**Kick-off: powered bracket joint for rental robot arms**

Our customer rents small robot arms and camera gimbals to training centres and event crews. They want one actuator for every joint: a serial bus servo with a fixed and a moving bracket. Volume is 5,000 a year.

**Performance at 12 V**
- Stall torque 3.9 N·m (40 kg·cm), rated torque 1.3 N·m, drawing no more than 18 W at rated torque.
- 510°/s unloaded.
- Hold 4.7 kg at the moving bracket's mounting face.
- At least ±120° from straight, with bus leads plugged in.
- Free play at the output under 0.6°. The angle must be known at power-up, without homing.

**Use**
- Dry indoor rooms up to 35 °C. Rated load for 30 s in every 2 minutes.
- Renters drive arms into tables and stall them. That must not ruin the joint.
- The depot repairs worn units with ordinary hand tools.

**Size and mass**
- Standing straight: at most 65 mm along the joint axis, 75 mm high and 25 mm thick, plugs excepted.
- At most 140 g with brackets.

**Must fit**
- Links with four M3 threads on a 14 mm circle, at both ends.
- Standard 25-tooth servo horns, 5.9 mm over the spline, when the brackets are off.
- The customer's three-wire half-duplex bus, 6 to 12.6 V, daisy-chained through three-pin PH plugs at 2 mm pitch, rated 2 A a pin.

**Money and shop**
- Works cost at most 60 euros, for a selling price near 120 euros.
- We are a small precision machining shop. Our finest gear hob is module 0.3. One bench assembles everything, so nothing may need shimming or selective fitting.

# The design

**1. What the load asks of the joint**

Rated torque and payload together fix the reach: 1.3 N·m / (4.7 kg × 9.81) = 28.2 mm. I put the moving web's outer face 28 mm from the axis.

A load can also lean sideways, with the joint axis vertical. That puts 46 N along the shaft and 46 N × 28 mm = 1.29 N·m across it. Stall is the worst steady torque, and renters will reach it often.

**2. A fork on both sides of the case**

- A single horn would be cheaper. But the sideways moment on shaft bearings 17 mm apart adds 1,290 / 17 = 76 N. On top of the 276 N of tooth load at stall (section 5), the inner bearing reaches its 350 N static rating.
- So the moving bracket is a U on two discs, driven on one side and free on the other. The disc mid-planes are 46 mm apart, which cuts the pair of forces to 28 N. The free side's bearing takes the 46 N along the axis, backed up by the shaft's shoulders after 0.1 mm of end play.

The case is 40 × 20 × 40 mm, with the axis 10 mm from one end. The base bracket holds it 5 mm above its web, which leaves room for the link's screw heads.

**3. Motor and ratio**

A brushed motor costs less, but its brushes wear in rental use. I choose a brushless motor 16 mm across and 18 mm long, the size that a 20 mm case takes with nearly 2 mm of wall. It runs at 23,600 rpm and gives 4.7 mN·m/A, so 4.4 A gives 20.7 mN·m.

I assume 75 % efficiency for a greased train. The ratio then has a narrow window:
- Stall torque needs at least 3.9 / (0.0207 × 0.75) = 251.
- Speed allows at most 23,600 / 85 = 277.

I choose 254, near the bottom. At 277 the train's drag would find no slack at all. At 254 the motor turns 9 % faster than it must, and the stall torque still comes to 0.0207 × 254 × 0.75 = 3.94 N·m.

**4. Four spur meshes folded over the motor**

- *Planetary stages* need ring gears, which a hob cannot cut, and several planets a stage. In line with the output they would also put the motor where the angle sensor belongs.
- *Three spur meshes* need about 6.3:1 each. An 11-tooth, module 0.4 last pinion would then want a 70-tooth gear, 28 mm across, against 25 mm allowed.
- *Four meshes* fit: 52/9 × 40/16 × 46/10 × 42/11 = 254. The 42-tooth output gear is 17.3 mm over its tips, in a chamber 17.6 mm wide.

The first and third gears share an axis 10.6 mm from the output. The second gear stands at 19 mm and the motor at 19.75 mm, so the second gear needs a bearing right above the motor pinion. A hollow post on the housing deck carries that bearing, and a bell-shaped second wheel fits over the post. The first wheel slides in sideways, through an undercut in the post.

**5. Shafts and bearings at stall**

The motor can push 3.94 N·m at 75 % efficiency. A better train, at 82 %, would make that 0.0207 × 254 × 0.82 = 4.3 N·m, so I load the train with 4.3. The output tooth sees 4,300 / 8.4 = 512 N along the pitch circle and 545 N along the line of action.

| Place | Load at stall | Choice |
|---|---|---|
| Output shaft, outer end | 269 N from the tooth; 345 N estimated with the link's pull | 6 × 13 × 3.5 ball bearing, 440 N static |
| Output shaft, inner end | 276 N | 4 × 12 × 4 flanged, 350 N |
| Third gear, worse end | at most 410 N | brass bush, 3 mm bore |
| Second gear, ends | 135 and 35 N | ball bearings, 180 and 74 N |

An 8 mm ball bearing on the third gear would carry only 180 N, hence the bushes. They are also cheaper.

The first, second and third pinions have their teeth shortened at one end and pressed into a toothed hole in the wheel. The tips centre the wheel and the flanks drive it, with no pins or keys. End play is to come from machined lengths, without shims.

**6. Keeping the play down**

Tooth thinning gives 0.02 / 8.4 rad = 0.14° at the last mesh and 0.23° for all four. The journals in the bushes are ground to 0.015 mm play. The cover's seats are aligned with the deck's by two dowels, and the seats in each section are cut in one clamping.

A magnet on the output shaft's inner end faces a sensor on the board at 1.4 mm. It reads the output itself, so no homing is needed. A brass holder keeps 1.5 mm between magnet and steel. It is turned from 5.5 mm hexagon bar and screwed into the shaft with threadlocker, so that a nut driver frees it; a glued one would have to be broken off.

**7. Case and brackets at this price**

- *Case.* Moulded plastic would trap the motor's heat. Die-cast sections need three dies, and the bearing seats still need machining. At 5,000 a year I mill three sections from 6061-T6 and anodise them black. Walls at the gears are 1.2 mm.
- *Brackets.* Milling a U from solid turns most of the block into chips, which the cost aim rules out. Both brackets are 5052-H32 sheet, pierced, blanked and bent in progressive dies. The base bracket is 2 mm thick with 2 mm inside radii; the swing bracket, which a stall twists, is 4 mm thick with 6 mm radii.
- *Gears.* They are 16MnCr5, hobbed and case-hardened. The exception is the 1 mm first wheel, cut from toughened 42CrMo4 bar: it saves a quench that could warp it.
- *Discs.* Both are turned 6061. The drive disc has a broached spline, tight on its flanks.

**8. Heat, board and leads**

The motor sits in paste in a milled bore. One board lies beside it, and a rib on the rear cover draws heat from three of its six power transistors through a soft pad. Twelve motor leads end in one keyed plug.

A bus socket opens in each broad side, and both are joined pin to pin. No lead crosses the joint inside the servo. A stall draws 4.4 A but a socket pin carries only 2 A steadily, so the controller cuts a stall to a fifth after 2 s. A chain that draws more than 2 A needs a hub.

**9. Making**

- Mill the case sections, with dowel holes and gear-side seats in one clamping.
- Turn, broach and hob the gears; harden all but the first wheel; then grind the journals and wheel seats.
- Stamp the brackets, tumble and clear anodise. The swing bracket's 3.2 mm holes are drilled after bending, those of the arms in line: punches thinner than the 4 mm sheet would break early, and the bends would pull the outer holes out of shape.
- Buy the motor, five ball bearings, magnet, dowels, connectors and screws.

**10. Assembly and service**

1. Press bush, dowels and two bearings into the middle housing.
2. Fit the motor with its pinion.
3. Slide the first gear under the post, then add the second gear, output shaft and third gear.
4. Set the second gear's upper bearing on its journal, then fit the gear cover with its bush and output bearing already pressed in.
5. From the rear: magnet holder, screwed in while a servo horn on the spline holds the shaft; then board, motor plug, rear cover and four long case screws.
6. Discs, base bracket, swing bracket.

To reach the gears, the depot removes both brackets, the drive disc and the four case screws. Every screw has a cross recess.

**11. Check against the brief**

| Target | Verdict |
|---|---|
| 3.9 N·m, and stalls that do no harm | Motor and train: 3.94 N·m calculated, with nothing to spare if the train's efficiency is under 75 %; to be tested. Missed once the winding passes about 45 °C: its resistance then exceeds 12 / 4.4 = 2.73 ohm, so the motor needs a lower-resistance winding. The swing bracket sees 66 MPa, against about 110 MPa at yield; notches and fatigue are still to be worked out. So is the blow when an arm hits a table, where the rotor's momentum adds to the stall torque; it may call for a slip clutch. Whether the last two meshes outlast repeated stalls is to be tested, see below |
| 1.3 N·m within 18 W | To be tested. The motor needs 1.3 / (254 × 0.75 × 0.0047) = 1.45 A, up to 17.4 W, which leaves only 0.6 W for its own drag and the board. The controller therefore slows the joint under rated load to keep within 18 W |
| 510°/s | To be tested: 23,600 / 254 = 93 rpm, or 558°/s, before the train's drag. The motor has 23,600 − 85 × 254 = 2,010 rpm in hand, or 210 rad/s. That covers 210 × 0.0047 / 2.5 = 0.395 A, or 1.86 mN·m of drag at the motor. With more drag the joint misses its speed and needs a faster motor, because a lower ratio would miss the stall torque |
| 4.7 kg at the face | Not shown yet: with the load's centre in the face it takes 1.29 N·m of the rated 1.3, which is itself to be tested. Centred 100 mm from the axis, only 1.3 kg can be held |
| ±120° with leads | Met for the bracket: the web clears the case side by 5.8 mm there. The leads' path through that gap is to be tested. The controller's limits are set at ±120°, because at ±135° the web would strike the case and pinch a lead beside it |
| Play under 0.6° | Estimated 0.5° with bearing clearance; to be tested |
| Angle at power-up | Met: the sensor reads a full turn, and the joint travels 240° |
| 65 × 75 × 25 mm | Met: 60.6 over screw heads, 65 high, 20 thick |
| 140 g | Estimated 125 g; to be weighed |
| Duty at 35 °C | To be tested. At the allowed 1.5 A the winding loses 1.5² × 2.5 = 5.6 W, or 1.4 W averaged over the duty; friction adds to it in motion. It is not laid out for continuous rated torque |
| Links, horns | Met: 3.2 mm holes on a 14 mm circle in both webs, and a 25-tooth spline 5.9 mm across once the drive disc is off. But each bracket must be screwed to its link before the servo goes in, because the case then stands over those screws |
| Bus, 2 A a pin | Met for one servo at rated torque, otherwise missed. Two loaded servos in a chain draw up to 3 A and need a hub. A stall puts 4.4 A through a pin for up to 2 s; to be tested. The manual calls for an electronic cut-off at each outlet of supply or hub, which trips when more than 2 A lasts for 3 s; a slow fuse small enough to guard the pins could blow in a stall. Would the customer take a separate supply plug for the stall current? Its type and its place on the case would have to be worked out; the model has none |
| Hand-tool repair | Partly met: a screwdriver frees the brackets and the board. Motor and gears lie behind the drive disc, which sits tight on its spline and must be pulled off. We supply the depot with a hand puller for it, which screws into the disc's M3 threads and pushes a thin pin against the bottom of the shaft's screw hole. The output shaft comes out once its magnet holder is unscrewed with a 5.5 mm nut driver; the holder goes back with fresh threadlocker, and the joint's zero angle is then set anew. Pressed bearings and bushes need a press, so spare gears, case sections and idler discs come ready pressed. The customer must say whether the puller counts as an ordinary tool |
| No shims or selective fitting, module 0.3 | Module met: 0.3 and 0.4. No play is set by shims in the model, but the tolerances of case, shaft, bearings and bent bracket must still be summed against the 0.1 mm of end play |
| 60 euros | Not costed; parts and bench hours at 5,000 a year must be priced before release. Stamped brackets, bushes, the unhardened wheel and a case without dies serve it |

Weak spots I accept, or must still settle or prove:
- **Swing web.** The drive arm alone twists it. At the outer holes 13.6 mm of its width is left. In 2 mm sheet the shear there at 3.9 N·m would be about 3,900 / (0.302 × 13.6 × 2²) = 237 MPa, against about 110 MPa at yield. At rated torque it would be 79 MPa. Screwing the link to the outer holes too would still leave 156 MPa beyond them, so this bracket is 4 mm sheet: 3,900 / (0.273 × 13.6 × 4²) = 66 MPa. That costs about 10 g, wider bends, disc screws 7 mm long (8 mm ones would hit the case), 4 mm along the joint axis and 1.7 mm of the leads' gap.
- **First wheel.** Its flank pressure is estimated at 680 MPa at rated current and 1,160 MPa at stall. Steel at 30 HRC endures about 750 MPa for long, so the wheel may need nitriding or a wider face; still to be tested.
- **Last two meshes.** Their flank pressure at stall is estimated at 2,100 MPa, more than case-hardened steel endures for long. To reach the 1,500 MPa or so that it does endure, both faces must double. That takes 9 mm, and only 4.4 mm is free along the joint, so a new layout must be worked out. Life under repeated stalls must be tested.
- **No brake.** An arm drops when power fails or a cut-off trips, and can sink when a stall is cut to a fifth. The manual tells renters to keep clear beneath a raised arm, and to prop it before they switch off. That leaves the hazard open: I must ask the customer whether raised joints need a brake, which the model lacks.
- **No seals.** This suits dry rooms only.

design.py (build123d, millimetres) builds the pieces and their assembly, and ends with product, the parts list, where each made piece names the folder of its shop programs. Its other words: bodies: what moves as one, the first standing still; joins: how the copies of a body hold; joints: a tree, each at 0 in the pose drawn; couples: gears, screws, belts and cables; cables: drawn only; order: each copy with the way it comes from, and how far; show: about six seconds of the product at work; stands: false if it is held, hung or bolted down; mounted: what a wall, door or bench holds; yearly: how many are made in a year; spec: the ratings, loads, sizes and flows of such a product; drives: what moves each axis; tools: tool points with their payload. Part 1 of 2:

FILE: design.py
"""Brushless serial bus servo, 40 kg cm, with a base bracket and a swing bracket.

The servo's own frame: z along the output shaft towards the drive disc, z = 0 in the middle of the case,
x from the output shaft towards the motor.
"""
import math
from collections import namedtuple

from build123d import *


# ---- Case
CASE_LENGTH, CASE_WIDTH, CASE_DEPTH = 40, 20, 40
CASE_RADIUS, CASE_EDGE = 2, 0.3
AXIS_FROM_END = 10
CASE_MID = CASE_LENGTH / 2 - AXIS_FROM_END
FRONT, REAR = CASE_DEPTH / 2, -CASE_DEPTH / 2
FRONT_SEAM, REAR_SEAM = FRONT - 15, REAR + 7.5
CORNERS = [(CASE_MID + i * (CASE_LENGTH / 2 - CASE_RADIUS), j * (CASE_WIDTH / 2 - CASE_RADIUS)) for i in (-1, 1) for j in (-1, 1)]
WALL, CHAMBER_CORNER, CHAMBER_RADIUS = 1.2, 4.4, 3.5
LIP_HEIGHT, LIP_WIDTH, LIP_PLAY = 1.2, 0.8, 0.05  # two lips locate and clock the rear cover
DOWEL, DOWEL_LENGTH, DOWEL_SUNK, DOWEL_PLAY = 2, 6, 2.5, 0.02  # two m6 dowels line up the gear cover's seats with the deck's
DOWELS, DOWEL_HOLE_DEPTH = [(24.8, y) for _, y in CORNERS[:2]], DOWEL_LENGTH - DOWEL_SUNK + 0.5
REAM_STOCK, REAMER_RUN_OUT = 0.1, 0.5  # a blind seat is drilled deeper than it is reamed
LEAD_IN, SEAT_LEAD = 0.3, 0.2
BOSS_HEIGHT, REAR_BOSS = 1, 19  # the disc screws' tips pass 0.5 above the bosses
FRONT_BOSS, SHAFT_OPENING = 16, 6.4  # the boss closes the open bearing with a gap seal
CORNER_THREAD, CORNER_BORE, CORNER_BORE_DEPTH = 7, 3.2, 3.5
M16, M2, M3 = 1.6, 2, 3
PITCH = {M16: 0.35, M2: 0.4, M3: 0.5}
CLEARANCE = {M16: 1.8, M2: 2.2, M3: 3.2}

# ---- Brackets and discs
SHEET, BRACKET_WIDTH = 2, 20
BEND_RADIUS = 2  # 5052 sheet takes no sharper bend
SWING_SHEET, SWING_BEND = 4, 6  # a stall would twist a 2 mm web beyond yield
BOLT_CIRCLE = 14  # the standard 25T servo disc: 4 x M3 on 14
AXIS_HEIGHT = 37
BASE_INSIDE, BASE_EYE_HEIGHT, BASE_EYE = CASE_DEPTH, 17, 8
BASE_CENTRE_HOLE, WEB_HOLE = 6, CLEARANCE[M3]
BASE_EYE_X = AXIS_HEIGHT - BASE_EYE_HEIGHT
BASE_SCREWS = [(BASE_EYE_X, -BOLT_CIRCLE / 2), (BASE_EYE_X + BOLT_CIRCLE / 2, 0), (BASE_EYE_X, BOLT_CIRCLE / 2)]
BASE_THREAD_DEPTH = 3.8
SWING_INSIDE, SWING_REACH, SWING_NOTCH, SWING_TIP = 49, 28, 8, 0.8
SWING_CENTRE_HOLE, SWING_HOLE_PITCH = 8, 10
SWING_ANGLE, SWING_LIMIT = 109, 120  # from upright
DISC, DISC_THICK, HUB, HUB_HEIGHT = 19, 3, 7.8, 1.5
DISC_FACE = SWING_INSIDE / 2
DISC_BACK = DISC_FACE - DISC_THICK
HUB_ROOF, SPLINE_RELIEF, RELIEF_WIDTH, IDLER_OPENING = 0.8, 6.1, 0.5, 6.2
WASHER, WASHER_THICK = 5.5, 0.45  # serrated safety washer S3
IDLER_WASHER, IDLER_WASHER_BORE, IDLER_WASHER_THICK = 6, 3.1, 0.3  # DIN 988

# ---- Gear train, 254 : 1
Gear = namedtuple("Gear", "module teeth shift thinning topping", defaults=[0])  # thinning gives the backlash; topping keeps a land on the tips
PRESSURE_ANGLE = 20
MOTOR_PINION, FIRST_WHEEL = Gear(0.3, 9, 0.5, 0.01, 0.05), Gear(0.3, 52, -0.5, 0.04)  # the finest hob is module 0.3
FIRST_PINION, SECOND_WHEEL = Gear(0.3, 16, 0.45, 0.01), Gear(0.3, 40, -0.45, 0.03)
SECOND_PINION, THIRD_WHEEL = Gear(0.3, 10, 0.5, 0.01, 0.03), Gear(0.3, 46, -0.5, 0.02)
THIRD_PINION, OUTPUT_GEAR = Gear(0.4, 11, 0.4, 0.01), Gear(0.4, 42, -0.4, 0.01)
STUB_PRESS, STUB_LEAD, SOCKET_LEAD, BORE_LEAD = 0.015, 0.1, 0.08, 0.1  # each wheel is pressed onto its pinion's shortened teeth
SPLINE, SPLINE_ROOT, SPLINE_TEETH, SPLINE_LAND = 5.9, 5.4, 25, 0.1  # the standard 25T servo spline with 90 degree vees
SPLINE_HOLE, SPLINE_PRESS, SPLINE_CLEAR = 5.5, 0.01, 0.02  # the disc is tight on the flanks; its screw draws it on


def centres(a, b):
    return a.module * (a.teeth + b.teeth) / 2


def tip_radius(gear):
    return gear.module * (gear.teeth / 2 + gear.shift + 1) - gear.topping


def root_radius(gear):
    return gear.module * (gear.teeth / 2 + gear.shift - 1.25)


def stub_radius(pinion):
    """The end of a pinion that carries its wheel has its teeth shortened by one module."""
    return pinion.module * (pinion.teeth / 2 + pinion.shift)


CENTRE_X = centres(THIRD_PINION, OUTPUT_GEAR)
POST_X = CENTRE_X + centres(SECOND_PINION, THIRD_WHEEL)
MOTOR_X = CENTRE_X + centres(MOTOR_PINION, FIRST_WHEEL)
RATIOS = [wheel.teeth / pinion.teeth for pinion, wheel in ((MOTOR_PINION, FIRST_WHEEL), (FIRST_PINION, SECOND_WHEEL), (SECOND_PINION, THIRD_WHEEL), (THIRD_PINION, OUTPUT_GEAR))]

# ---- Bearings, each (bore, outside, width), and flanges (outside, width)
COVER_BEARING = (6, 13, 3.5)  # open 686 (618/6), narrower than the shielded one: 440 N static, 345 N at stall
DECK_BEARING, DECK_FLANGE, FLANGE_SEAT = (4, 12, 4), (13.5, 1), 13.7  # F604: 350 N static, 280 N at stall
PINION_BEARING = (2.5, 8, 2.5)  # MR82X: 180 N static, 135 N at stall
POST_BEARING, POST_FLANGE = (2.5, 6, 1.8), (7.1, 0.5)  # F682X: 74 N static, 35 N at stall
IDLER_BEARING, STUB_SHOULDER, SHIELD_RECESS = (5, 8, 2.5), 5.8, 0.15  # MR85
SEAT_PRESS, JOURNAL_PLAY = 0.01, 0.005  # N7 and g5: pressed on both rings, these thin bearings would lose their play
COVER_SEAT, DECK_SEAT, POST_SEAT, IDLER_SEAT = (size[1] - SEAT_PRESS for size in (COVER_BEARING, DECK_BEARING, POST_BEARING, IDLER_BEARING))
PINION_SEAT = PINION_BEARING[1]  # H7: this bearing goes on with its gear, and the cover slides over it
COVER_JOURNAL, DECK_JOURNAL, SECOND_JOURNAL = (size[0] - JOURNAL_PLAY for size in (COVER_BEARING, DECK_BEARING, PINION_BEARING))
COVER_RELIEF, PINION_RELIEF, RING_RELIEF = 10, 6, 0.1  # a seat's floor bears on the outer ring only

# ---- Gear stack, from the deck up
# The second and third pinions are solid, with ground journals. The first gear runs on the third's lower journal.
DECK, DECK_THICK, CHAMBER_TOP, CEILING = 3.7, 2.2, 13.6, 16.9
DECK_UNDER = DECK - DECK_THICK
BUSH_BORE, BUSH_SEAT, BUSH_PRESS, BUSH_SHANK, BUSH_FLANGE, BUSH_NOSE = 3, 4.5, 0.025, 1.8, (5.5, 0.3), (0.15, 0.4)
BUSH_LENGTH, BUSH_SEAT_DEPTH = BUSH_SHANK + BUSH_FLANGE[1], BUSH_SHANK + 0.1  # it stops on its flange
RUNNING_PLAY, GEAR_PLAY, GEAR_GAP, END_PLAY = 0.015, 0.2, 0.3, 0.1  # across a journal, along a gear, between two wheels, along the output shaft
THIRD_JOURNAL, JOURNAL_FILLET, COLLAR, COLLAR_LENGTH = BUSH_BORE - RUNNING_PLAY, 0.15, 3.6, 0.25
FIRST_FACE, SECOND_FACE, THIRD_FACE, OUTPUT_FACE = 1, 1.3, 3, 6
FIRST_HOLE, SECOND_HOLE, THIRD_HOLE = 4.6, 2.7, 3.9  # drilled before broaching
FIRST_LENGTH = 2.75
FIRST_BORE = BUSH_BORE + 0.01  # ground over size: the pressed wheel closes the thin pinion to the bushes' bore
FIRST_Z = DECK + BUSH_FLANGE[1]
SECOND_WHEEL_Z = FIRST_Z + FIRST_LENGTH - END_PLAY - SECOND_FACE
THIRD_Z = FIRST_Z + FIRST_LENGTH
OUTPUT_GEAR_Z = THIRD_Z + GEAR_GAP
THIRD_WHEEL_Z = OUTPUT_GEAR_Z + OUTPUT_FACE + GEAR_GAP
THIRD_TOP = CEILING - BUSH_FLANGE[1] - GEAR_PLAY
THIRD_ENDS = DECK - BUSH_SHANK, CEILING + BUSH_SHANK
POST, POST_TOP = 8, 8
POST_SEAT_DEPTH = POST_BEARING[2] - POST_FLANGE[1] + 0.1
UNDERCUT, UNDERCUT_X, UNDERCUT_HEIGHT = 16, CENTRE_X + 0.2, 1.7  # the first wheel slides in under the post
SECOND_Z, SECOND_TOP = POST_TOP + POST_FLANGE[1], CEILING - GEAR_PLAY
SECOND_ENDS = SECOND_Z - POST_BEARING[2], SECOND_TOP + PINION_BEARING[2] - END_PLAY
BELL, BELL_BORE, BELL_ROOF = 10.2, 8.6, 2
BELL_TOP = SECOND_Z + GEAR_GAP + BELL_ROOF
BELL_HEIGHT = BELL_TOP - SECOND_WHEEL_Z
WHEEL_POCKET, BELL_POCKET, PINION_SLOT = 14.8, 15, 9.6

# ---- Output shaft and idler stub
STUB = IDLER_BEARING[0] - 0.03  # an easy fit: the screw clamps the ring against the shoulder
STUB_END = END_PLAY - DISC_BACK - IDLER_BEARING[2]
SHAFT_BODY, SHAFT_NECK, SHAFT_FILLET, SHAFT_RELIEF = 6.6, 5, 0.5, 0.3
SPLINE_START, SPLINE_NECK = DISC_BACK, 5.3  # the broach runs out into the neck
WELL_TOP = DECK - DECK_BEARING[2]
SHAFT_START, SHAFT_SHOULDER = WELL_TOP - LEAD_IN, CEILING - END_PLAY
SHAFT_END = DISC_FACE + HUB_HEIGHT - HUB_ROOF
SHAFT_THREAD_DEPTH = 5.5
HOLDER, HOLDER_SPIGOT, HOLDER_SPIGOT_LENGTH, HOLDER_HOLE_DEPTH = 5.5, M2, 2.4, 3.2  # a hexagon for a nut driver, with a threaded spigot
MAGNET, MAGNET_THICK, MAGNET_PLAY = 4, 2, 0.1

# ---- Motor
MOTOR, MOTOR_LENGTH, MOTOR_BORE = 16, 18, 16.1  # heat-conducting paste fills the gap
MOTOR_NOSE, MOTOR_NOSE_LENGTH, NOSE_SEAT = 4, 1, 4.02  # the nose sets the first mesh's centres
ROTOR, ROTOR_LENGTH = 7, 12
MOTOR_SHAFT, MOTOR_SHAFT_LENGTH, MOTOR_FLAT = 1.5, 3.8, 0.6  # the flat's distance from the axis
MOTOR_PINION_FACE, MOTOR_PINION_PLAY = 2.3, 0.01
MOTOR_BOLT_CIRCLE, MOTOR_THREAD_DEPTH = 11, 3
MOTOR_SCREWS = [(MOTOR_X, j * MOTOR_BOLT_CIRCLE / 2) for j in (-1, 1)]

# ---- Sockets: JST PH, three pins, side entry
SOCKET_X, SOCKET_WIDTH, SOCKET_HEIGHT, SOCKET_PITCH = 4, 7.9, 4.8, 2
SOCKET_BODY, SOCKET_LEGS, SOCKET_TAIL, SOCKET_TAIL_LENGTH = 6, 7.6, 6.25, 3.4
SOCKET_FACE = CASE_WIDTH / 2 - 0.1
WINDOW_PLAY = 0.2
WINDOW_WIDTH, WINDOW_DEPTH = SOCKET_WIDTH + 2 * WINDOW_PLAY, SOCKET_HEIGHT + 2 * WINDOW_PLAY

# ---- Board
BOARD_THICK, BOARD_GAP, BOARD_END, BOARD_MOTOR_GAP = 1.2, 0.15, 13.8, 0.3
BOARD_Z = REAR_SEAM + WINDOW_DEPTH - WINDOW_PLAY
LEDGE, LEDGE_WIDTH, WELL_END, WELL_RADIUS = BOARD_Z + BOARD_THICK, 0.5, 10.4, 2.2  # the ledge bears on the board's copper-free rim only
BOARD_SCREWS, BOARD_THREAD_DEPTH = [(11.9, -6.7), (11.9, 6.7)], 3.6
ENCODER_HEIGHT, AIR_GAP = 0.8, 1.4  # the gap keeps the field within the chip's 20 to 100 mT
MAGNET_Z = LEDGE + ENCODER_HEIGHT + AIR_GAP
REAR_FLOOR, REAR_LIP_GAP, MOTOR_ROOM = REAR + 3, (-2, 24.5), 16.6
UPPER_FET_X, BRIDGE_PITCH, FET_HEIGHT = -6.6, 3, 0.8
PAD_WIDTH, PAD_LENGTH, PAD_THICK, PAD_SQUEEZE = 2.2, 8, 1.5, 0.35
PEDESTAL_TOP, POCKET_RADIUS = BOARD_Z - FET_HEIGHT - PAD_THICK + PAD_SQUEEZE, 4
SOCKET_TAIL_Y = SOCKET_FACE - SOCKET_TAIL
SOCKET_TAILS = [(SOCKET_X + (k - 1) * SOCKET_PITCH, j * SOCKET_TAIL_Y) for j in (-1, 1) for k in range(3)]
TAIL_HOLE = 0.75

# ---- The motor's plug and its socket: 2 x 6 contacts, keyed by a rib
HEADER_X, HEADER_PITCH, HEADER_COLUMNS, HEADER_PIN, HEADER_HOLE, HEADER_TAIL = 6.4, 1.25, 6, 0.35, 0.55, 2.2
HEADER_LENGTH, HEADER_WIDTH, HEADER_HEIGHT, HEADER_WALL, HEADER_FLOOR = 9.2, 4.3, 4.2, 0.55, 1
PLUG_HEIGHT, PLUG_PLAY, PLUG_GRIP, KEY_WIDTH, CONTACT_GAP = 4.2, 0.05, 1, 1.5, 0.32
HEADER_PINS = [(HEADER_X + (k - (HEADER_COLUMNS - 1) / 2) * HEADER_PITCH, j * HEADER_PITCH / 2) for k in range(HEADER_COLUMNS) for j in (1, -1)]
PLUG_Z = BOARD_Z - HEADER_FLOOR
PLUG_BACK = PLUG_Z - PLUG_HEIGHT
PHASE_WIRE, SENSOR_WIRE, WIRE_BEND = 0.7, 0.5, 3  # the bend's radius in diameters
LEAD_LANE, PHASE_PITCH, SENSOR_PITCH = 7.4, 1, 0.7  # the leads lie side by side along the rear cover's walls

# ---- Cross-recessed screws: (thread, length, head diameter, head height)
DISC_SCREW, CENTRE_SCREW, BASE_SCREW = (M3, 7, 5, 1.8), (M3, 6, 5, 1.8), (M2, 5, 3.3, 1.3)
CASE_SCREW, MOTOR_SCREW, BOARD_SCREW = (M2, 35, 3, 1.4), (M16, 4, 2.8, 0.8), (M16, 4, 2.8, 0.8)

ON_BASE = (Align.CENTER, Align.CENTER, Align.MIN)


def level(z):
    return Plane.XY.offset(z)


def underside(z):
    return Plane((0, 0, z), x_dir=(1, 0, 0), z_dir=(0, 0, -1))


def polar(radius, angle):
    return radius * math.cos(math.radians(angle)), radius * math.sin(math.radians(angle))


def rim(part, z, diameter, x=0, y=0):
    """The circular edges of that diameter at that height."""
    return part.edges().filter_by(GeomType.CIRCLE).filter_by(lambda e: abs(2 * e.radius - diameter) < 1e-4 and (e.arc_center - Vector(x, y, z)).length < 1e-4)


def face_at(part, z):
    """The largest level face at that height."""
    return part.faces().filter_by(Plane.XY).filter_by(lambda f: abs(f.center().Z - z) < 1e-4).sort_by(SortBy.AREA)[-1]


# ---------------------------------------------------------------- outlines
def case_outline():
    with BuildSketch() as sketch:
        with Locations((CASE_MID, 0)):
            RectangleRounded(CASE_LENGTH, CASE_WIDTH, CASE_RADIUS)
    return sketch.sketch


def chamber_outline(inset=0.0):
    """The eight-sided inside of the case, which leaves a post in each corner for a case screw."""
    with BuildSketch() as sketch:
        with Locations((CASE_MID, 0)):
            Rectangle(CASE_LENGTH - 2 * (WALL + inset), CASE_WIDTH - 2 * (WALL + inset))
        chamfer(sketch.vertices(), CHAMBER_CORNER - inset * (2 - math.sqrt(2)))
        fillet(sketch.vertices(), CHAMBER_RADIUS - inset)
    return sketch.sketch


def gear_chamber_outline():
    """Room for the output gear, the first wheel and the second."""
    with BuildSketch() as sketch:
        with Locations((CENTRE_X / 2, 0)):
            SlotCenterToCenter(CENTRE_X, CASE_WIDTH - 2 * WALL)
        with Locations((POST_X, 0)):
            Circle(BELL_POCKET / 2)
    return sketch.sketch


def ceiling_pocket_outline():
    """Room for the third wheel and the second pinion."""
    with BuildSketch() as sketch:
        with Locations((CENTRE_X / 2, 0)):
            SlotCenterToCenter(CENTRE_X, WHEEL_POCKET)
        with Locations(((CENTRE_X + POST_X) / 2, 0)):
            SlotCenterToCenter(POST_X - CENTRE_X, PINION_SLOT)
    return sketch.sketch


def well_outline():
    """Room for the board's parts and the magnet, inside the ledge."""
    with BuildSketch() as sketch:
        add(chamber_outline(LEDGE_WIDTH))
        split(bisect_by=Plane.YZ.offset(WELL_END), keep=Keep.BOTTOM)
        fillet(sketch.vertices().group_by(Axis.X)[-1], WELL_RADIUS)
    return sketch.sketch


def pedestal_outline():
    """The rear cover's rib, which takes the heat of the three upper MOSFETs through a soft pad."""
    with BuildSketch() as sketch:
        with Locations((UPPER_FET_X, 0)):
            RectangleRounded(PAD_WIDTH, PAD_LENGTH, 0.5)
    return sketch.sketch


def rear_pocket_outline():
    """Room for the motor's end and its leads."""
    inset, start = LIP_PLAY + LIP_WIDTH, UPPER_FET_X + PAD_WIDTH / 2 + LEAD_IN
    with BuildSketch() as sketch:
        add(chamber_outline(inset))
        split(bisect_by=Plane.YZ, keep=Keep.TOP)
        with Locations((start, 0)):
            RectangleRounded(CASE_LENGTH / 2, CASE_WIDTH - 2 * (WALL + inset), POCKET_RADIUS, align=(Align.MIN, Align.CENTER))
        with Locations((MOTOR_X, 0)):
            Circle(MOTOR_ROOM / 2)
    return sketch.sketch


def rear_lip_outline():
    """A lip at each end; sockets and motor take the sides."""
    with BuildSketch() as sketch:
        add(chamber_outline(LIP_PLAY))
        add(rear_pocket_outline(), mode=Mode.SUBTRACT)
        with Locations((sum(REAR_LIP_GAP) / 2, 0)):
            Rectangle(REAR_LIP_GAP[1] - REAR_LIP_GAP[0], CASE_WIDTH, mode=Mode.SUBTRACT)
    return sketch.sketch


def board_outline():
    with BuildSketch() as sketch:
        add(chamber_outline(BOARD_GAP))
        split(bisect_by=Plane.YZ.offset(BOARD_END), keep=Keep.BOTTOM)
        with Locations((MOTOR_X, 0)):
            Circle(MOTOR / 2 + BOARD_MOTOR_GAP, mode=Mode.SUBTRACT)
    return sketch.sketch


def flank(gear, inner, outer, thinning):
    """Points (radius, degrees from the tooth's middle) on one involute flank, from the radius inner or the base circle outward."""
    module, teeth, shift = gear[:3]
    alpha, pitch = math.radians(PRESSURE_ANGLE), module * teeth / 2
    base = pitch * math.cos(alpha)
    half = (module * (math.pi / 2 + 2 * shift * math.tan(alpha)) - thinning) / (2 * pitch) + math.tan(alpha) - alpha
    first, last = (math.sqrt(max((r / base) ** 2 - 1, 0)) for r in (inner, outer))
    rolls = [math.sqrt(first**2 + (last**2 - first**2) * k / 4) for k in range(5)]
    return [(base * math.hypot(1, t), math.degrees(half - t + math.atan(t))) for t in rolls]


def toothed_outline(gear, inner=None, outer=None):
    """Involute teeth between two radii, root and tip if not given; one tooth lies on +x."""
    inner, outer, step = inner or root_radius(gear), outer or tip_radius(gear), 360 / gear.teeth
    side = flank(gear, inner, outer, gear.thinning)
    (start, foot), (_, crest) = side[0], side[-1]
    with BuildSketch() as sketch:
        with BuildLine():
            for middle in (k * step for k in range(gear.teeth)):
                for hand in (-1, 1):
                    Spline([polar(r, middle + hand * a) for r, a in side])
                    if start > inner + 1e-6:
                        Line(polar(inner, middle + hand * foot), polar(start, middle + hand * foot))
                CenterArc((0, 0), outer, middle - crest, 2 * crest)
                CenterArc((0, 0), inner, middle + foot, step - 2 * foot)
        make_face()
    return sketch.sketch


def wheel_socket(pinion, hole):
    """The toothed hole of a wheel: the tips of the pinion's shortened teeth centre it, and their flanks drive it without play."""
    return toothed_outline(pinion, hole / 2, stub_radius(pinion) - STUB_PRESS / 2)


def flatted_bore_outline():
    """The motor pinion's bore, for the flatted motor shaft."""
    with BuildSketch() as sketch:
        Circle(MOTOR_SHAFT / 2 + MOTOR_PINION_PLAY)
        split(bisect_by=Plane.YZ.offset(MOTOR_FLAT + MOTOR_PINION_PLAY), keep=Keep.BOTTOM)
    return sketch.sketch


def spline_outline(socket=False):
    """The shaft's spline, or the drive disc's socket, which is tight on the flanks and clear of the crests and roots."""
    crest, root = (SPLINE / 2 + SPLINE_CLEAR, SPLINE_ROOT / 2 - SPLINE_PRESS) if socket else (SPLINE / 2, SPLINE_ROOT / 2)
    depth = crest - root + SPLINE_LAND / 2
    with BuildSketch() as sketch:
        Circle(crest)
        with PolarLocations(root, SPLINE_TEETH):
            Polygon((0, SPLINE_LAND / 2), (0, -SPLINE_LAND / 2), (depth, -SPLINE_LAND / 2 - depth), (depth, SPLINE_LAND / 2 + depth), align=None, mode=Mode.SUBTRACT)
        if socket:
            Circle(SPLINE_HOLE / 2)
    return sketch.sketch


def end_chamfer(radius, z, size, way):
    """The section that breaks the tips of teeth at an end which faces up (way 1) or down (-1)."""
    with BuildSketch(Plane.XZ) as sketch:
        Polygon((radius - 2 * size, z + way * size), (radius + size, z - 2 * way * size), (radius + size, z + way * size), align=None)
    return sketch.sketch


def u_section(inside, height, sheet=SHEET, bend=BEND_RADIUS):
    """A sheet bent to a U, its web on z = 0."""
    with BuildSketch(Plane.XZ) as sketch:
        Rectangle(inside + 2 * sheet, height, align=(Align.CENTER, Align.MIN))
        fillet(sketch.vertices().group_by(Axis.Y)[0], bend + sheet)
        with Locations((0, sheet)):
            RectangleRounded(inside, 2 * height, bend, align=(Align.CENTER, Align.MIN), mode=Mode.SUBTRACT)
    return sketch.sketch


# ---------------------------------------------------------------- case
def pilot_drill(seat):
    return round(seat - REAM_STOCK, 1)


def reamed_seat(diameter, depth):
    """A blind seat below z = 0, with its lead-in and the drilled run-out."""
    below = (Align.CENTER, Align.CENTER, Align.MAX)
    with BuildPart() as seat:
        Cylinder(diameter / 2, depth, align=below)
        Cylinder(pilot_drill(diameter) / 2, depth + REAMER_RUN_OUT, align=below)
        Cone(diameter / 2 - SEAT_LEAD, diameter / 2 + SEAT_LEAD, 2 * SEAT_LEAD, align=below)
    return seat.part


def make_gear_cover():
    top = FRONT + BOSS_HEIGHT
    with BuildPart() as cover:
        extrude(level(FRONT_SEAM) * case_outline(), FRONT - FRONT_SEAM)
        chamfer(face_at(cover, FRONT).edges(), CASE_EDGE)
        with Locations((0, 0, FRONT)):
            Cylinder(FRONT_BOSS / 2, BOSS_HEIGHT, align=ON_BASE)
        chamfer(rim(cover, top, FRONT_BOSS), CASE_EDGE)
        # Gear chamber
        extrude(level(FRONT_SEAM) * gear_chamber_outline(), CHAMBER_TOP - FRONT_SEAM, mode=Mode.SUBTRACT)
        extrude(level(CHAMBER_TOP) * ceiling_pocket_outline(), CEILING - CHAMBER_TOP, mode=Mode.SUBTRACT)
        # Seats of the two bearings, the bush and the dowels
        for x, seat, relief, width in ((0, COVER_SEAT, COVER_RELIEF, COVER_BEARING[2]), (POST_X, PINION_SEAT, PINION_RELIEF, PINION_BEARING[2])):
            with Locations((x, 0, CEILING)):
                Cylinder(seat / 2, width, align=ON_BASE, mode=Mode.SUBTRACT)
                Cylinder(relief / 2, width + RING_RELIEF, align=ON_BASE, mode=Mode.SUBTRACT)
            chamfer(rim(cover, CEILING, seat, x), LEAD_IN)
        Hole(SHAFT_OPENING / 2)
        with Locations(underside(CEILING)), Locations((CENTRE_X, 0)):
            add(reamed_seat(BUSH_SEAT, BUSH_SEAT_DEPTH), mode=Mode.SUBTRACT)
        with Locations(underside(FRONT_SEAM)), Locations(*DOWELS):
            add(reamed_seat(DOWEL + DOWEL_PLAY, DOWEL_HOLE_DEPTH), mode=Mode.SUBTRACT)
        # Threads of the case screws and the base bracket
        with Locations(level(FRONT)), Locations(*CORNERS):
            CounterSinkHole(M2 / 2, CLEARANCE[M2] / 2, CORNER_THREAD, 90)
        with Locations(level(FRONT - CORNER_THREAD)), Locations(*CORNERS):
            Cylinder(CLEARANCE[M2] / 2, FRONT - FRONT_SEAM, align=(Align.CENTER, Align.CENTER, Align.MAX), mode=Mode.SUBTRACT)
        with Locations(level(FRONT)), Locations(*BASE_SCREWS):
            CounterSinkHole(M2 / 2, CLEARANCE[M2] / 2, BASE_THREAD_DEPTH, 90)
    return cover.part


def make_middle_housing():
    with BuildPart() as housing:
        extrude(level(REAR_SEAM) * case_outline(), FRONT_SEAM - REAR_SEAM)
        # Sunk deck, and the post over the motor pinion
        extrude(level(DECK) * gear_chamber_outline(), FRONT_SEAM - DECK, mode=Mode.SUBTRACT)
        with Locations((POST_X, 0, DECK)):
            Cylinder(POST / 2, POST_TOP - DECK, align=ON_BASE)
        with Locations((UNDERCUT_X, 0, DECK)):
            Cylinder(UNDERCUT / 2, UNDERCUT_HEIGHT, align=ON_BASE, mode=Mode.SUBTRACT)
        # Seats of the two bearings, the bush, the motor's nose and the dowels
        with Locations((POST_X, 0, POST_TOP)):
            add(reamed_seat(POST_SEAT, POST_SEAT_DEPTH), mode=Mode.SUBTRACT)
        with Locations((CENTRE_X, 0, DECK)):
            add(reamed_seat(BUSH_SEAT, BUSH_SEAT_DEPTH), mode=Mode.SUBTRACT)
        with Locations(level(FRONT_SEAM)), Locations(*DOWELS):
            add(reamed_seat(DOWEL, DOWEL_SUNK), mode=Mode.SUBTRACT)
        with Locations((MOTOR_X, 0, DECK_UNDER)):
            Cylinder(NOSE_SEAT / 2, POST_TOP - DECK_UNDER, align=ON_BASE, mode=Mode.SUBTRACT)
        with Locations((0, 0, DECK)):
            CounterBoreHole(DECK_SEAT / 2, FLANGE_SEAT / 2, DECK_FLANGE[1], DECK - WELL_TOP)
        chamfer(rim(housing, DECK - DECK_FLANGE[1], DECK_SEAT), LEAD_IN)
        # Board room, well and motor chamber
        extrude(level(REAR_SEAM) * chamber_outline(), LEDGE - REAR_SEAM, mode=Mode.SUBTRACT)
        chamfer(face_at(housing, REAR_SEAM).inner_wires()[0].edges(), LEAD_IN)
        extrude(level(LEDGE) * well_outline(), WELL_TOP - LEDGE, mode=Mode.SUBTRACT)
        with Locations((MOTOR_X, 0, LEDGE)):
            Cylinder(MOTOR_BORE / 2, DECK_UNDER - LEDGE, align=ON_BASE, mode=Mode.SUBTRACT)
        chamfer(rim(housing, LEDGE, MOTOR_BORE, MOTOR_X), LEAD_IN)
        with Locations(level(DECK_UNDER)), Locations(*MOTOR_SCREWS):
            Cylinder(CLEARANCE[M16] / 2, DECK_THICK, align=ON_BASE, mode=Mode.SUBTRACT)
        with Locations(level(LEDGE)), Locations(*BOARD_SCREWS):
            Cylinder(M16 / 2, BOARD_THREAD_DEPTH, align=ON_BASE, mode=Mode.SUBTRACT)
        # A socket window in each side, and the holes of the case screws
        with Locations((SOCKET_X, 0, REAR_SEAM)):
            Box(WINDOW_WIDTH, CASE_WIDTH, WINDOW_DEPTH, align=ON_BASE, mode=Mode.SUBTRACT)
        with Locations(*CORNERS):
            Hole(CLEARANCE[M2] / 2)
    return housing.part


def make_rear_cover():
    boss = REAR - BOSS_HEIGHT
    with BuildPart() as cover:
        extrude(level(REAR) * case_outline(), REAR_SEAM - REAR)
        chamfer(face_at(cover, REAR).edges(), CASE_EDGE)
        with Locations((0, 0, boss)):
            Cylinder(REAR_BOSS / 2, BOSS_HEIGHT, align=ON_BASE)
        # Idler stub
        with Locations((0, 0, -DISC_BACK)):
            Cylinder(STUB_SHOULDER / 2, boss + DISC_BACK, align=ON_BASE)
        with Locations((0, 0, STUB_END)):
            Cylinder(STUB / 2, -DISC_BACK - STUB_END, align=ON_BASE)
        chamfer(rim(cover, boss, REAR_BOSS) + rim(cover, STUB_END, STUB), LEAD_IN)
        # Lips, pocket and the thermal pad's rib
        extrude(level(REAR_SEAM) * rear_lip_outline(), LIP_HEIGHT, dir=(0, 0, 1))
        extrude(level(REAR_FLOOR) * rear_pocket_outline(), REAR_SEAM - REAR_FLOOR, dir=(0, 0, 1), mode=Mode.SUBTRACT)
        extrude(level(REAR_SEAM) * pedestal_outline(), PEDESTAL_TOP - REAR_SEAM)
        # Screw holes
        Hole(M3 / 2)
        with Locations(*BASE_SCREWS):
            Hole(M2 / 2)
        with Locations(underside(REAR)), Locations(*CORNERS):
            CounterBoreHole(CLEARANCE[M2] / 2, CORNER_BORE / 2, CORNER_BORE_DEPTH)
    return cover.part


# ---------------------------------------------------------------- brackets and discs
def base_arm_outline():
    """Across the arm and up from the floor."""
    with BuildSketch() as sketch:
        Rectangle(BRACKET_WIDTH, BASE_EYE_HEIGHT, align=(Align.CENTER, Align.MIN))
        with Locations((0, BASE_EYE_HEIGHT)):
            Circle(BRACKET_WIDTH / 2)
            Circle(BASE_EYE / 2, mode=Mode.SUBTRACT)
            with PolarLocations(BOLT_CIRCLE / 2, 3, 180, 270):
                Circle(CLEARANCE[M2] / 2, mode=Mode.SUBTRACT)
    return sketch.sketch


def make_base_bracket():
    with BuildPart() as bracket:
        extrude(u_section(BASE_INSIDE, BASE_EYE_HEIGHT + BRACKET_WIDTH), BRACKET_WIDTH / 2, both=True)
        extrude(Plane.YZ * base_arm_outline(), BASE_INSIDE, both=True, mode=Mode.INTERSECT)
        Hole(BASE_CENTRE_HOLE / 2)
        with PolarLocations(BOLT_CIRCLE / 2, 4, 45):
            Hole(WEB_HOLE / 2)
    return bracket.part


SWING_PRONG = (BRACKET_WIDTH - SWING_NOTCH) / 2
SWING_ROW = BOLT_CIRCLE / 2 / math.sqrt(2)
SWING_WEB_HOLES = [(i * x, j * SWING_ROW) for x in (SWING_ROW, SWING_ROW + SWING_HOLE_PITCH) for i in (-1, 1) for j in (-1, 1)]


def swing_arm_outline():
    """Across the arm and away from the web: a fork round the disc's hub."""
    with BuildSketch() as sketch:
        Rectangle(BRACKET_WIDTH, SWING_REACH + SWING_TIP, align=(Align.CENTER, Align.MIN))
        with Locations((0, SWING_REACH + SWING_TIP)):
            with GridLocations(BRACKET_WIDTH - SWING_PRONG, 0, 2, 1):
                Circle(SWING_PRONG / 2)
        with Locations((0, SWING_REACH + SWING_NOTCH / 2)):
            SlotCenterToCenter(SWING_NOTCH, SWING_NOTCH, 90, mode=Mode.SUBTRACT)
        with Locations((0, SWING_REACH)), PolarLocations(BOLT_CIRCLE / 2, 3, 180, 270):
            Circle(CLEARANCE[M3] / 2, mode=Mode.SUBTRACT)
    return sketch.sketch


def make_swing_bracket():
    with BuildPart() as bracket:
        extrude(u_section(SWING_INSIDE, SWING_REACH + BRACKET_WIDTH, SWING_SHEET, SWING_BEND), BRACKET_WIDTH / 2, both=True)
        extrude(Plane.YZ * swing_arm_outline(), SWING_INSIDE, both=True, mode=Mode.INTERSECT)
        Hole(SWING_CENTRE_HOLE / 2)
        with Locations(*SWING_WEB_HOLES):
            Hole(WEB_HOLE / 2)
    return bracket.part


def disc_blank():
    """What both discs share; z = 0 is the side towards the case."""
    with BuildPart() as disc:
        Cylinder(DISC / 2, DISC_THICK, align=ON_BASE)
        Cylinder(HUB / 2, DISC_THICK + HUB_HEIGHT, align=ON_BASE)
        chamfer(rim(disc, 0, DISC) + rim(disc, DISC_THICK, DISC) + rim(disc, DISC_THICK + HUB_HEIGHT, HUB), LEAD_IN)
        with PolarLocations(BOLT_CIRCLE / 2, 4):
            Hole(M3 / 2)
    return disc.part


def make_drive_disc():
    depth = SHAFT_END - DISC_BACK
    with BuildPart() as disc:
        add(disc_blank())
        Hole(CLEARANCE[M3] / 2)
        # Spline socket with a lead-in and a chip groove
        extrude(spline_outline(socket=True), depth - RELIEF_WIDTH, dir=(0, 0, 1), mode=Mode.SUBTRACT)
        with Locations((0, 0, depth - RELIEF_WIDTH)):
            Cylinder(SPLINE_RELIEF / 2, RELIEF_WIDTH, align=ON_BASE, mode=Mode.SUBTRACT)
        Cone(SPLINE_HOLE / 2 + LEAD_IN, SPLINE_HOLE / 2 - LEAD_IN, 2 * LEAD_IN, align=ON_BASE, mode=Mode.SUBTRACT)
    return disc.part


def make_idler_disc():
    with BuildPart() as disc:
        add(disc_blank())
        # Bearing seat
        Hole(IDLER_OPENING / 2)
        Cylinder(IDLER_SEAT / 2, IDLER_BEARING[2], align=ON_BASE, mode=Mode.SUBTRACT)
        chamfer(rim(disc, 0, IDLER_SEAT), LEAD_IN)
    return disc.part


# ---------------------------------------------------------------- gear train
def make_output_shaft():
    gear_top, neck = OUTPUT_GEAR_Z + OUTPUT_FACE, SPLINE_START - RELIEF_WIDTH
    with BuildPart() as shaft:
        for diameter, start, end in ((DECK_JOURNAL, SHAFT_START, DECK), (SHAFT_NECK, DECK, gear_top), (SHAFT_BODY, gear_top, SHAFT_SHOULDER),
                                     (COVER_JOURNAL, SHAFT_SHOULDER, neck), (SPLINE_NECK, neck, SPLINE_START)):
            with Locations((0, 0, start)):
                Cylinder(diameter / 2, end - start, align=ON_BASE)
        chamfer(rim(shaft, SHAFT_START, DECK_JOURNAL), LEAD_IN)
        # A relief at each bearing shoulder
        for journal, z in ((DECK_JOURNAL, DECK - RELIEF_WIDTH), (COVER_JOURNAL, SHAFT_SHOULDER)):
            with BuildSketch(level(z)):
                Circle(SHAFT_BODY / 2)
                Circle((journal - SHAFT_RELIEF) / 2, mode=Mode.SUBTRACT)
            extrude(amount=RELIEF_WIDTH, mode=Mode.SUBTRACT)
        # Gear and spline
        extrude(level(OUTPUT_GEAR_Z) * toothed_outline(OUTPUT_GEAR), OUTPUT_FACE)
        fillet(rim(shaft, OUTPUT_GEAR_Z, SHAFT_NECK) + rim(shaft, gear_top, SHAFT_BODY), SHAFT_FILLET)
        extrude(level(SPLINE_START) * spline_outline(), SHAFT_END - SPLINE_START, dir=(0, 0, 1))
        revolve(end_chamfer(SPLINE / 2, SHAFT_END, LEAD_IN, 1), Axis.Z, mode=Mode.SUBTRACT)
        # The threads of the centre screw and the magnet holder
        with Locations((0, 0, SHAFT_END)):
            CounterSinkHole(M3 / 2, CLEARANCE[M3] / 2, SHAFT_THREAD_DEPTH, 90)
        with Locations(underside(SHAFT_START)):
            CounterSinkHole(HOLDER_SPIGOT / 2, HOLDER_SPIGOT / 2 + LEAD_IN, HOLDER_HOLE_DEPTH, 90)
    return shaft.part


def pinion_teeth(gear, length, stub):
    """From z = 0 over the length stub the teeth are shortened, to go into the wheel."""
    with BuildPart() as part:
        extrude(toothed_outline(gear), length)
        with BuildSketch():
            Circle(tip_radius(gear) + 1)
            Circle(stub_radius(gear), mode=Mode.SUBTRACT)
        extrude(amount=stub, mode=Mode.SUBTRACT)
        revolve(end_chamfer(stub_radius(gear), 0, STUB_LEAD, -1), Axis.Z, mode=Mode.SUBTRACT)
    return part.part


def wheel(gear, face, mate, hole, bell=False):
    """Its pinion goes in from above, up to its shoulder. A bell covers the post over the motor pinion."""
    height = BELL_HEIGHT if bell else face
    with BuildPart() as part:
        extrude(toothed_outline(gear), face)
        if bell:
            Cylinder(BELL / 2, height, align=ON_BASE)
            Cylinder(BELL_BORE / 2, height - BELL_ROOF, align=ON_BASE, mode=Mode.SUBTRACT)
            chamfer(rim(part, height, BELL) + rim(part, 0, BELL_BORE), LEAD_IN)
        extrude(wheel_socket(mate, hole), height, mode=Mode.SUBTRACT)
        with Locations((0, 0, height)):
            CounterSinkHole(hole / 4, stub_radius(mate) + SOCKET_LEAD, height, 90)
    return part.part


def make_motor_pinion():
    with BuildPart() as part:
        extrude(toothed_outline(MOTOR_PINION), MOTOR_PINION_FACE)
        extrude(flatted_bore_outline(), MOTOR_PINION_FACE, dir=(0, 0, 1), mode=Mode.SUBTRACT)
    return part.part


def make_first_pinion():
    with BuildPart() as pinion:
        add(pinion_teeth(FIRST_PINION, FIRST_LENGTH, FIRST_FACE))
        Hole(FIRST_BORE / 2)
        chamfer(rim(pinion, 0, FIRST_BORE) + rim(pinion, FIRST_LENGTH, FIRST_BORE), SEAT_LEAD)
    return pinion.part


def make_second_pinion():
    """z = 0 is the shoulder on the post's bearing."""
    start, end = (z - SECOND_Z for z in SECOND_ENDS)
    with BuildPart() as pinion:
        with Locations((0, 0, start)):
            Cylinder(SECOND_JOURNAL / 2, end - start, align=ON_BASE)
        chamfer(pinion.edges().filter_by(GeomType.CIRCLE), LEAD_IN)
        add(pinion_teeth(SECOND_PINION, SECOND_TOP - SECOND_Z, BELL_TOP - SECOND_Z))
    return pinion.part


def make_third_pinion():
    """z = 0 is the shoulder at the wheel's end; the long journal, beyond a thrust collar, carries the first gear."""
    end, start = (THIRD_TOP - z for z in THIRD_ENDS)
    collar = THIRD_TOP - THIRD_Z
    with BuildPart() as pinion:
        with Locations((0, 0, start)):
            Cylinder(THIRD_JOURNAL / 2, end - start, align=ON_BASE)
        chamfer(pinion.edges().filter_by(GeomType.CIRCLE), LEAD_IN)
        Cylinder(COLLAR / 2, collar, align=ON_BASE)
        fillet(rim(pinion, 0, THIRD_JOURNAL) + rim(pinion, collar, THIRD_JOURNAL), JOURNAL_FILLET)
        add(pinion_teeth(THIRD_PINION, collar - COLLAR_LENGTH, THIRD_TOP - THIRD_WHEEL_Z))
    return pinion.part


def make_first_wheel():
    return wheel(FIRST_WHEEL, FIRST_FACE, FIRST_PINION, FIRST_HOLE)


def make_second_wheel():
    return wheel(SECOND_WHEEL, SECOND_FACE, SECOND_PINION, SECOND_HOLE, bell=True)


def make_third_wheel():
    return wheel(THIRD_WHEEL, THIRD_FACE, THIRD_PINION, THIRD_HOLE)


def make_pin_bush():
    """z = 0 is the end that goes in first."""
    with BuildPart() as bush:
        Cylinder((BUSH_SEAT + BUSH_PRESS) / 2, BUSH_SHANK, align=ON_BASE)
        with Locations((0, 0, BUSH_SHANK)):
            Cylinder(BUSH_FLANGE[0] / 2, BUSH_FLANGE[1], align=ON_BASE)
        Hole(BUSH_BORE / 2)
        chamfer(rim(bush, 0, BUSH_SEAT + BUSH_PRESS), *BUSH_NOSE, reference=face_at(bush, 0))
        chamfer(rim(bush, BUSH_LENGTH, BUSH_BORE), SEAT_LEAD)
    return bush.part


def make_magnet_holder():
    """Brass keeps the magnet's field out of the steel shaft."""
    length = SHAFT_START - MAGNET_Z
    with BuildPart() as holder:
        with BuildSketch():
            RegularPolygon(HOLDER / 2, 6, major_radius=False)
        extrude(amount=length)
        Cylinder(HOLDER_SPIGOT / 2, length + HOLDER_SPIGOT_LENGTH, align=ON_BASE)
        Cylinder((MAGNET + MAGNET_PLAY) / 2, MAGNET_THICK, align=ON_BASE, mode=Mode.SUBTRACT)
        chamfer(rim(holder, length + HOLDER_SPIGOT_LENGTH, HOLDER_SPIGOT) + rim(holder, 0, MAGNET + MAGNET_PLAY), LEAD_IN)
    return holder.part


def make_control_board():
    with BuildPart() as board:
        extrude(board_outline(), BOARD_THICK, dir=(0, 0, 1))
        for places, diameter in ((BOARD_SCREWS, CLEARANCE[M16]), (SOCKET_TAILS, TAIL_HOLE), (HEADER_PINS, HEADER_HOLE)):
            with Locations(*places):
                Hole(diameter / 2)
    return board.part


# ---------------------------------------------------------------- bought parts
def ring(outside, bore, height):
    with BuildPart() as part:
        Cylinder(outside / 2, height, align=ON_BASE)
        Hole(bore / 2)
    return part.part


def rod(diameter, length):
    with BuildPart() as part:
        Cylinder(diameter / 2, length, align=ON_BASE)
        chamfer(part.edges().filter_by(GeomType.CIRCLE), 0.2)
    return part.part


def inner_ring(size):
    bore, outside, width = size
    with BuildPart() as part:
        add(ring(bore + (outside - bore) / 4, bore, width))
        chamfer(rim(part, 0, bore) + rim(part, width, bore), 0.15)
    return part.part


def outer_ring(size, flange=None):
    """With its balls, cage and shields as one solid"""
    bore, outside, width = size
    with BuildPart() as part:
        Cylinder(outside / 2, width, align=ON_BASE)
        chamfer(part.edges().filter_by(GeomType.CIRCLE), 0.15)
        if flange:
            with Locations((0, 0, width - flange[1])):
                Cylinder(flange[0] / 2, flange[1], align=ON_BASE)
        with Locations((0, 0, 0), (0, 0, width)):
            Cylinder((outside - (outside - bore) / 4) / 2, 2 * SHIELD_RECESS, mode=Mode.SUBTRACT)
        Hole((bore + (outside - bore) / 4 + 0.1) / 2)
    return part.part


def pan_screw(thread, length, head, height):
    with BuildPart() as screw:
        Cylinder(head / 2, height, align=ON_BASE)
        fillet(rim(screw, height, head), 0.45 * height)
        with Locations((0, 0, -length)):
            Cylinder(thread / 2, length, align=ON_BASE)
        chamfer(rim(screw, -length, thread), 0.12 * thread)
        for plane in (Plane.XZ, Plane.YZ):
            with BuildSketch(plane):
                with Locations((0, height)):
                    Trapezoid(0.64 * head, 0.8 * height, 55, rotation=180, align=(Align.CENTER, Align.MIN))
            extrude(amount=0.07 * head, both=True, mode=Mode.SUBTRACT)
        with Locations((0, 0, 0.2 * height)):
            Cone(0.08 * head, 0.2 * head, 0.8 * height, align=ON_BASE, mode=Mode.SUBTRACT)
    return screw.part


def make_motor():
    """z = 0 is the front face; can, winding, thermistor and Hall sensors are one solid"""
    with BuildPart() as motor:
        with Locations((0, 0, -MOTOR_LENGTH)):
            Cylinder(MOTOR / 2, MOTOR_LENGTH, align=ON_BASE)
        chamfer(motor.edges().filter_by(GeomType.CIRCLE), LEAD_IN)
        Cylinder(MOTOR_NOSE / 2, MOTOR_NOSE_LENGTH, align=ON_BASE)
        chamfer(rim(motor, MOTOR_NOSE_LENGTH, MOTOR_NOSE), LEAD_IN)
        with Locations((0, 0, -MOTOR_LENGTH / 2)):
            Cylinder(ROTOR / 2 + 0.2, ROTOR_LENGTH + 0.2, mode=Mode.SUBTRACT)
        Hole(MOTOR_SHAFT / 2 + 0.02)
        with GridLocations(0, MOTOR_BOLT_CIRCLE, 1, 2):
            Hole(M16 / 2, MOTOR_THREAD_DEPTH)
    return motor.part


def make_motor_rotor():
    with BuildPart() as rotor:
        with Locations((0, 0, -MOTOR_LENGTH)):
            Cylinder(MOTOR_SHAFT / 2, MOTOR_LENGTH + MOTOR_SHAFT_LENGTH, align=ON_BASE)
        chamfer(rim(rotor, MOTOR_SHAFT_LENGTH, MOTOR_SHAFT), SEAT_LEAD)
        with Locations((MOTOR_FLAT, 0, MOTOR_SHAFT_LENGTH)):
            Box(MOTOR_SHAFT, MOTOR_SHAFT, MOTOR_PINION_FACE, align=(Align.MIN, Align.CENTER, Align.MAX), mode=Mode.SUBTRACT)
        with Locations((0, 0, -MOTOR_LENGTH / 2)):
            Cylinder(ROTOR / 2, ROTOR_LENGTH)
    return rotor.part

def make_bus_socket():
    """JST S3B-PH-K: it stands on z = 0, its mouth lies in y = 0 and faces -y."""
    wall, floor, key, window, pin, pin_height, pin_start = 0.5, 0.3, 3, 1.2, 0.5, 1.9, 0.6
    mouth, depth = (Align.CENTER, Align.MIN, Align.MIN), SOCKET_BODY - 3 * wall
    with BuildPart() as socket:
        Box(SOCKET_WIDTH, SOCKET_BODY, SOCKET_HEIGHT, align=mouth)
        with GridLocations(SOCKET_WIDTH - wall, 0, 2, 1):
            Box(wall, SOCKET_LEGS, SOCKET_HEIGHT / 2, align=mouth)
        # Cavity, key slot, the two catch windows and the side notches
        with Locations((0, 0, floor)):
            Box(SOCKET_WIDTH - 2 * wall, depth, SOCKET_HEIGHT - wall - floor, align=mouth, mode=Mode.SUBTRACT)
            Box(key, depth, SOCKET_HEIGHT, align=mouth, mode=Mode.SUBTRACT)
        with Locations((0, 3 * wall, floor)), GridLocations(SOCKET_WIDTH - 2 * wall - window, 0, 2, 1):
            Box(window, depth - 3 * wall, SOCKET_HEIGHT, align=mouth, mode=Mode.SUBTRACT)
        with Locations((0, 0, pin_height)):
            Box(SOCKET_WIDTH, 3 * wall, wall, align=mouth, mode=Mode.SUBTRACT)
        # Pins and their tails
        with Locations((0, pin_start, pin_height - pin / 2)), GridLocations(SOCKET_PITCH, 0, 3, 1):
            Box(pin, SOCKET_TAIL - pin_start + pin / 2, pin, align=mouth)
        with Locations((0, SOCKET_TAIL, -SOCKET_TAIL_LENGTH)), GridLocations(SOCKET_PITCH, 0, 3, 1):
            Box(pin, pin, SOCKET_TAIL_LENGTH + pin_height, align=ON_BASE)
    return socket.part


def header_pins():
    return GridLocations(HEADER_PITCH, HEADER_PITCH, HEADER_COLUMNS, 2)


def make_motor_socket():
    """A shrouded header; it stands on z = 0."""
    with BuildPart() as socket:
        Box(HEADER_LENGTH, HEADER_WIDTH, HEADER_HEIGHT, align=ON_BASE)
        with Locations((0, 0, HEADER_FLOOR)):
            Box(HEADER_LENGTH - 2 * HEADER_WALL, HEADER_WIDTH - 2 * HEADER_WALL, HEADER_HEIGHT, align=ON_BASE, mode=Mode.SUBTRACT)
        chamfer(face_at(socket, HEADER_HEIGHT).inner_wires()[0].edges(), LEAD_IN)
        with Locations((0, HEADER_WIDTH / 2, HEADER_FLOOR)):
            Box(KEY_WIDTH + 2 * PLUG_PLAY, HEADER_WIDTH, HEADER_HEIGHT, align=ON_BASE, mode=Mode.SUBTRACT)
        with Locations((0, 0, -HEADER_TAIL)), header_pins():
            Box(HEADER_PIN, HEADER_PIN, HEADER_TAIL + HEADER_HEIGHT - HEADER_FLOOR, align=ON_BASE)
    return socket.part


def make_motor_plug():
    """z = 0 is the end that goes in first; its contacts grip the pins."""
    inset = 2 * (HEADER_WALL + PLUG_PLAY)
    with BuildPart() as plug:
        Box(HEADER_LENGTH - inset, HEADER_WIDTH - inset, PLUG_HEIGHT, align=ON_BASE)
        Box(KEY_WIDTH, HEADER_WIDTH / 2, PLUG_HEIGHT, align=(Align.CENTER, Align.MIN, Align.MIN))
        with Locations((0, 0, PLUG_HEIGHT - PLUG_GRIP)):
            Box(HEADER_LENGTH, HEADER_WIDTH, PLUG_GRIP, align=ON_BASE)
        with header_pins():
            Box(CONTACT_GAP, CONTACT_GAP, PLUG_HEIGHT - PLUG_GRIP, align=ON_BASE, mode=Mode.SUBTRACT)
    return plug.part


def make_thermal_pad():
    with BuildPart() as pad:
        extrude(pedestal_outline(), PAD_THICK)
    return pad.part


# ---------------------------------------------------------------- places
def meshed(gear, angle, toward, mate):
    """The turn of a mate that lies in the direction toward from a gear that stands at angle."""
    return toward + 180 - (180 - gear.teeth * (toward - angle)) / mate.teeth


OUTPUT_TURN = 180 + SWING_ANGLE
THIRD_TURN = meshed(OUTPUT_GEAR, OUTPUT_TURN, 0, THIRD_PINION)
SECOND_TURN = meshed(THIRD_WHEEL, THIRD_TURN, 0, SECOND_PINION)
FIRST_TURN = meshed(SECOND_WHEEL, SECOND_TURN, 180, FIRST_PINION)
MOTOR_TURN = meshed(FIRST_WHEEL, FIRST_TURN, 0, MOTOR_PINION)
SERVO = Location(Plane((0, 0, AXIS_HEIGHT), x_dir=(0, 0, -1), z_dir=(1, 0, 0)))
OVER = Rot(180, 0, 0)
DISC_SCREWS = [polar(BOLT_CIRCLE / 2, OUTPUT_TURN + a) for a in (-90, 0, 90)]


def at(x, y, z, turn=0):
    """A place in the servo's frame."""
    return SERVO * Pos(x, y, z) * Rot(0, 0, turn)


def point(x, y, z):
    return [round(v, 3) for v in at(x, y, z).position]


if __name__ == "__main__":
    bush, dowel, socket = make_pin_bush(), rod(DOWEL, DOWEL_LENGTH), make_bus_socket()
    disc_screw, centre_screw, base_screw = pan_screw(*DISC_SCREW), pan_screw(*CENTRE_SCREW), pan_screw(*BASE_SCREW)
    case_screw, motor_screw, board_screw = pan_screw(*CASE_SCREW), pan_screw(*MOTOR_SCREW), pan_screw(*BOARD_SCREW)
    assembly = Compound(children=[
        Location() * make_base_bracket(),  # Base bracket-1
        Pos(0, 0, AXIS_HEIGHT) * Rot(SWING_ANGLE - 180, 0, 0) * Pos(0, 0, -SWING_REACH) * make_swing_bracket(),  # Swing bracket-1
        SERVO * make_gear_cover(),  # Gear cover-1
        SERVO * make_middle_housing(),  # Middle housing-1
        SERVO * make_rear_cover(),  # Rear cover-1
        at(0, 0, DISC_BACK, OUTPUT_TURN) * make_drive_disc(),  # Drive disc-1
        at(0, 0, -DISC_BACK, OUTPUT_TURN) * OVER * make_idler_disc(),  # Idler disc-1
        at(0, 0, 0, OUTPUT_TURN) * make_output_shaft(),  # Output shaft-1
        at(0, 0, MAGNET_Z) * make_magnet_holder(),  # Magnet holder-1
        at(0, 0, MAGNET_Z) * rod(MAGNET, MAGNET_THICK),  # Encoder magnet-1
        at(CENTRE_X, 0, THIRD_TOP, THIRD_TURN) * OVER * make_third_pinion(),  # Third pinion-1
        at(CENTRE_X, 0, THIRD_WHEEL_Z + THIRD_FACE, THIRD_TURN) * OVER * make_third_wheel(),  # Third wheel-1
        at(POST_X, 0, SECOND_Z, SECOND_TURN) * make_second_pinion(),  # Second pinion-1
        at(POST_X, 0, SECOND_WHEEL_Z, SECOND_TURN) * make_second_wheel(),  # Second wheel-1
        at(CENTRE_X, 0, FIRST_Z, FIRST_TURN) * make_first_pinion(),  # First pinion-1
        at(CENTRE_X, 0, FIRST_Z, FIRST_TURN) * make_first_wheel(),  # First wheel-1
        at(MOTOR_X, 0, DECK_UNDER + MOTOR_SHAFT_LENGTH - MOTOR_PINION_FACE, MOTOR_TURN) * make_motor_pinion(),  # Motor pinion-1
        at(MOTOR_X, 0, DECK_UNDER) * make_motor(),  # Motor-1
        at(MOTOR_X, 0, DECK_UNDER, MOTOR_TURN) * make_motor_rotor(),  # Motor rotor-1
        at(CENTRE_X, 0, DECK - BUSH_SHANK) * bush,  # Pin bush-1
        at(CENTRE_X, 0, CEILING + BUSH_SHANK) * OVER * bush,  # Pin bush-2
        *[at(x, y, FRONT_SEAM - DOWEL_SUNK) * dowel for x, y in DOWELS],  # Dowel
        at(POST_X, 0, CEILING) * outer_ring(PINION_BEARING),  # Pinion bearing outer-1
        at(POST_X, 0, CEILING) * inner_ring(PINION_BEARING),  # Pinion bearing inner-1
        at(POST_X, 0, SECOND_ENDS[0]) * outer_ring(POST_BEARING, POST_FLANGE),  # Post bearing outer-1
        at(POST_X, 0, SECOND_ENDS[0]) * inner_ring(POST_BEARING),  # Post bearing inner-1
        at(0, 0, CEILING) * outer_ring(COVER_BEARING),  # Cover bearing outer-1
        at(0, 0, CEILING) * inner_ring(COVER_BEARING),  # Cover bearing inner-1
        at(0, 0, WELL_TOP) * outer_ring(DECK_BEARING, DECK_FLANGE),  # Deck bearing outer-1
        at(0, 0, WELL_TOP) * inner_ring(DECK_BEARING),  # Deck bearing inner-1
        at(0, 0, -DISC_BACK) * OVER * outer_ring(IDLER_BEARING),  # Idler bearing outer-1
        at(0, 0, -DISC_BACK) * OVER * inner_ring(IDLER_BEARING),  # Idler bearing inner-1
        at(0, 0, BOARD_Z) * make_control_board(),  # Control board-1
        *[at(SOCKET_X, 0, BOARD_Z, turn) * OVER * Pos(0, -SOCKET_FACE, 0) * socket for turn in (180, 0)],  # Bus socket
        at(HEADER_X, 0, BOARD_Z) * OVER * make_motor_socket(),  # Motor socket-1
        at(HEADER_X, 0, PLUG_Z) * OVER * make_motor_plug(),  # Motor plug-1
        at(0, 0, PEDESTAL_TOP) * make_thermal_pad(),  # Thermal pad-1
        *[at(x, y, BOARD_Z) * OVER * board_screw for x, y in BOARD_SCREWS],  # Board screw
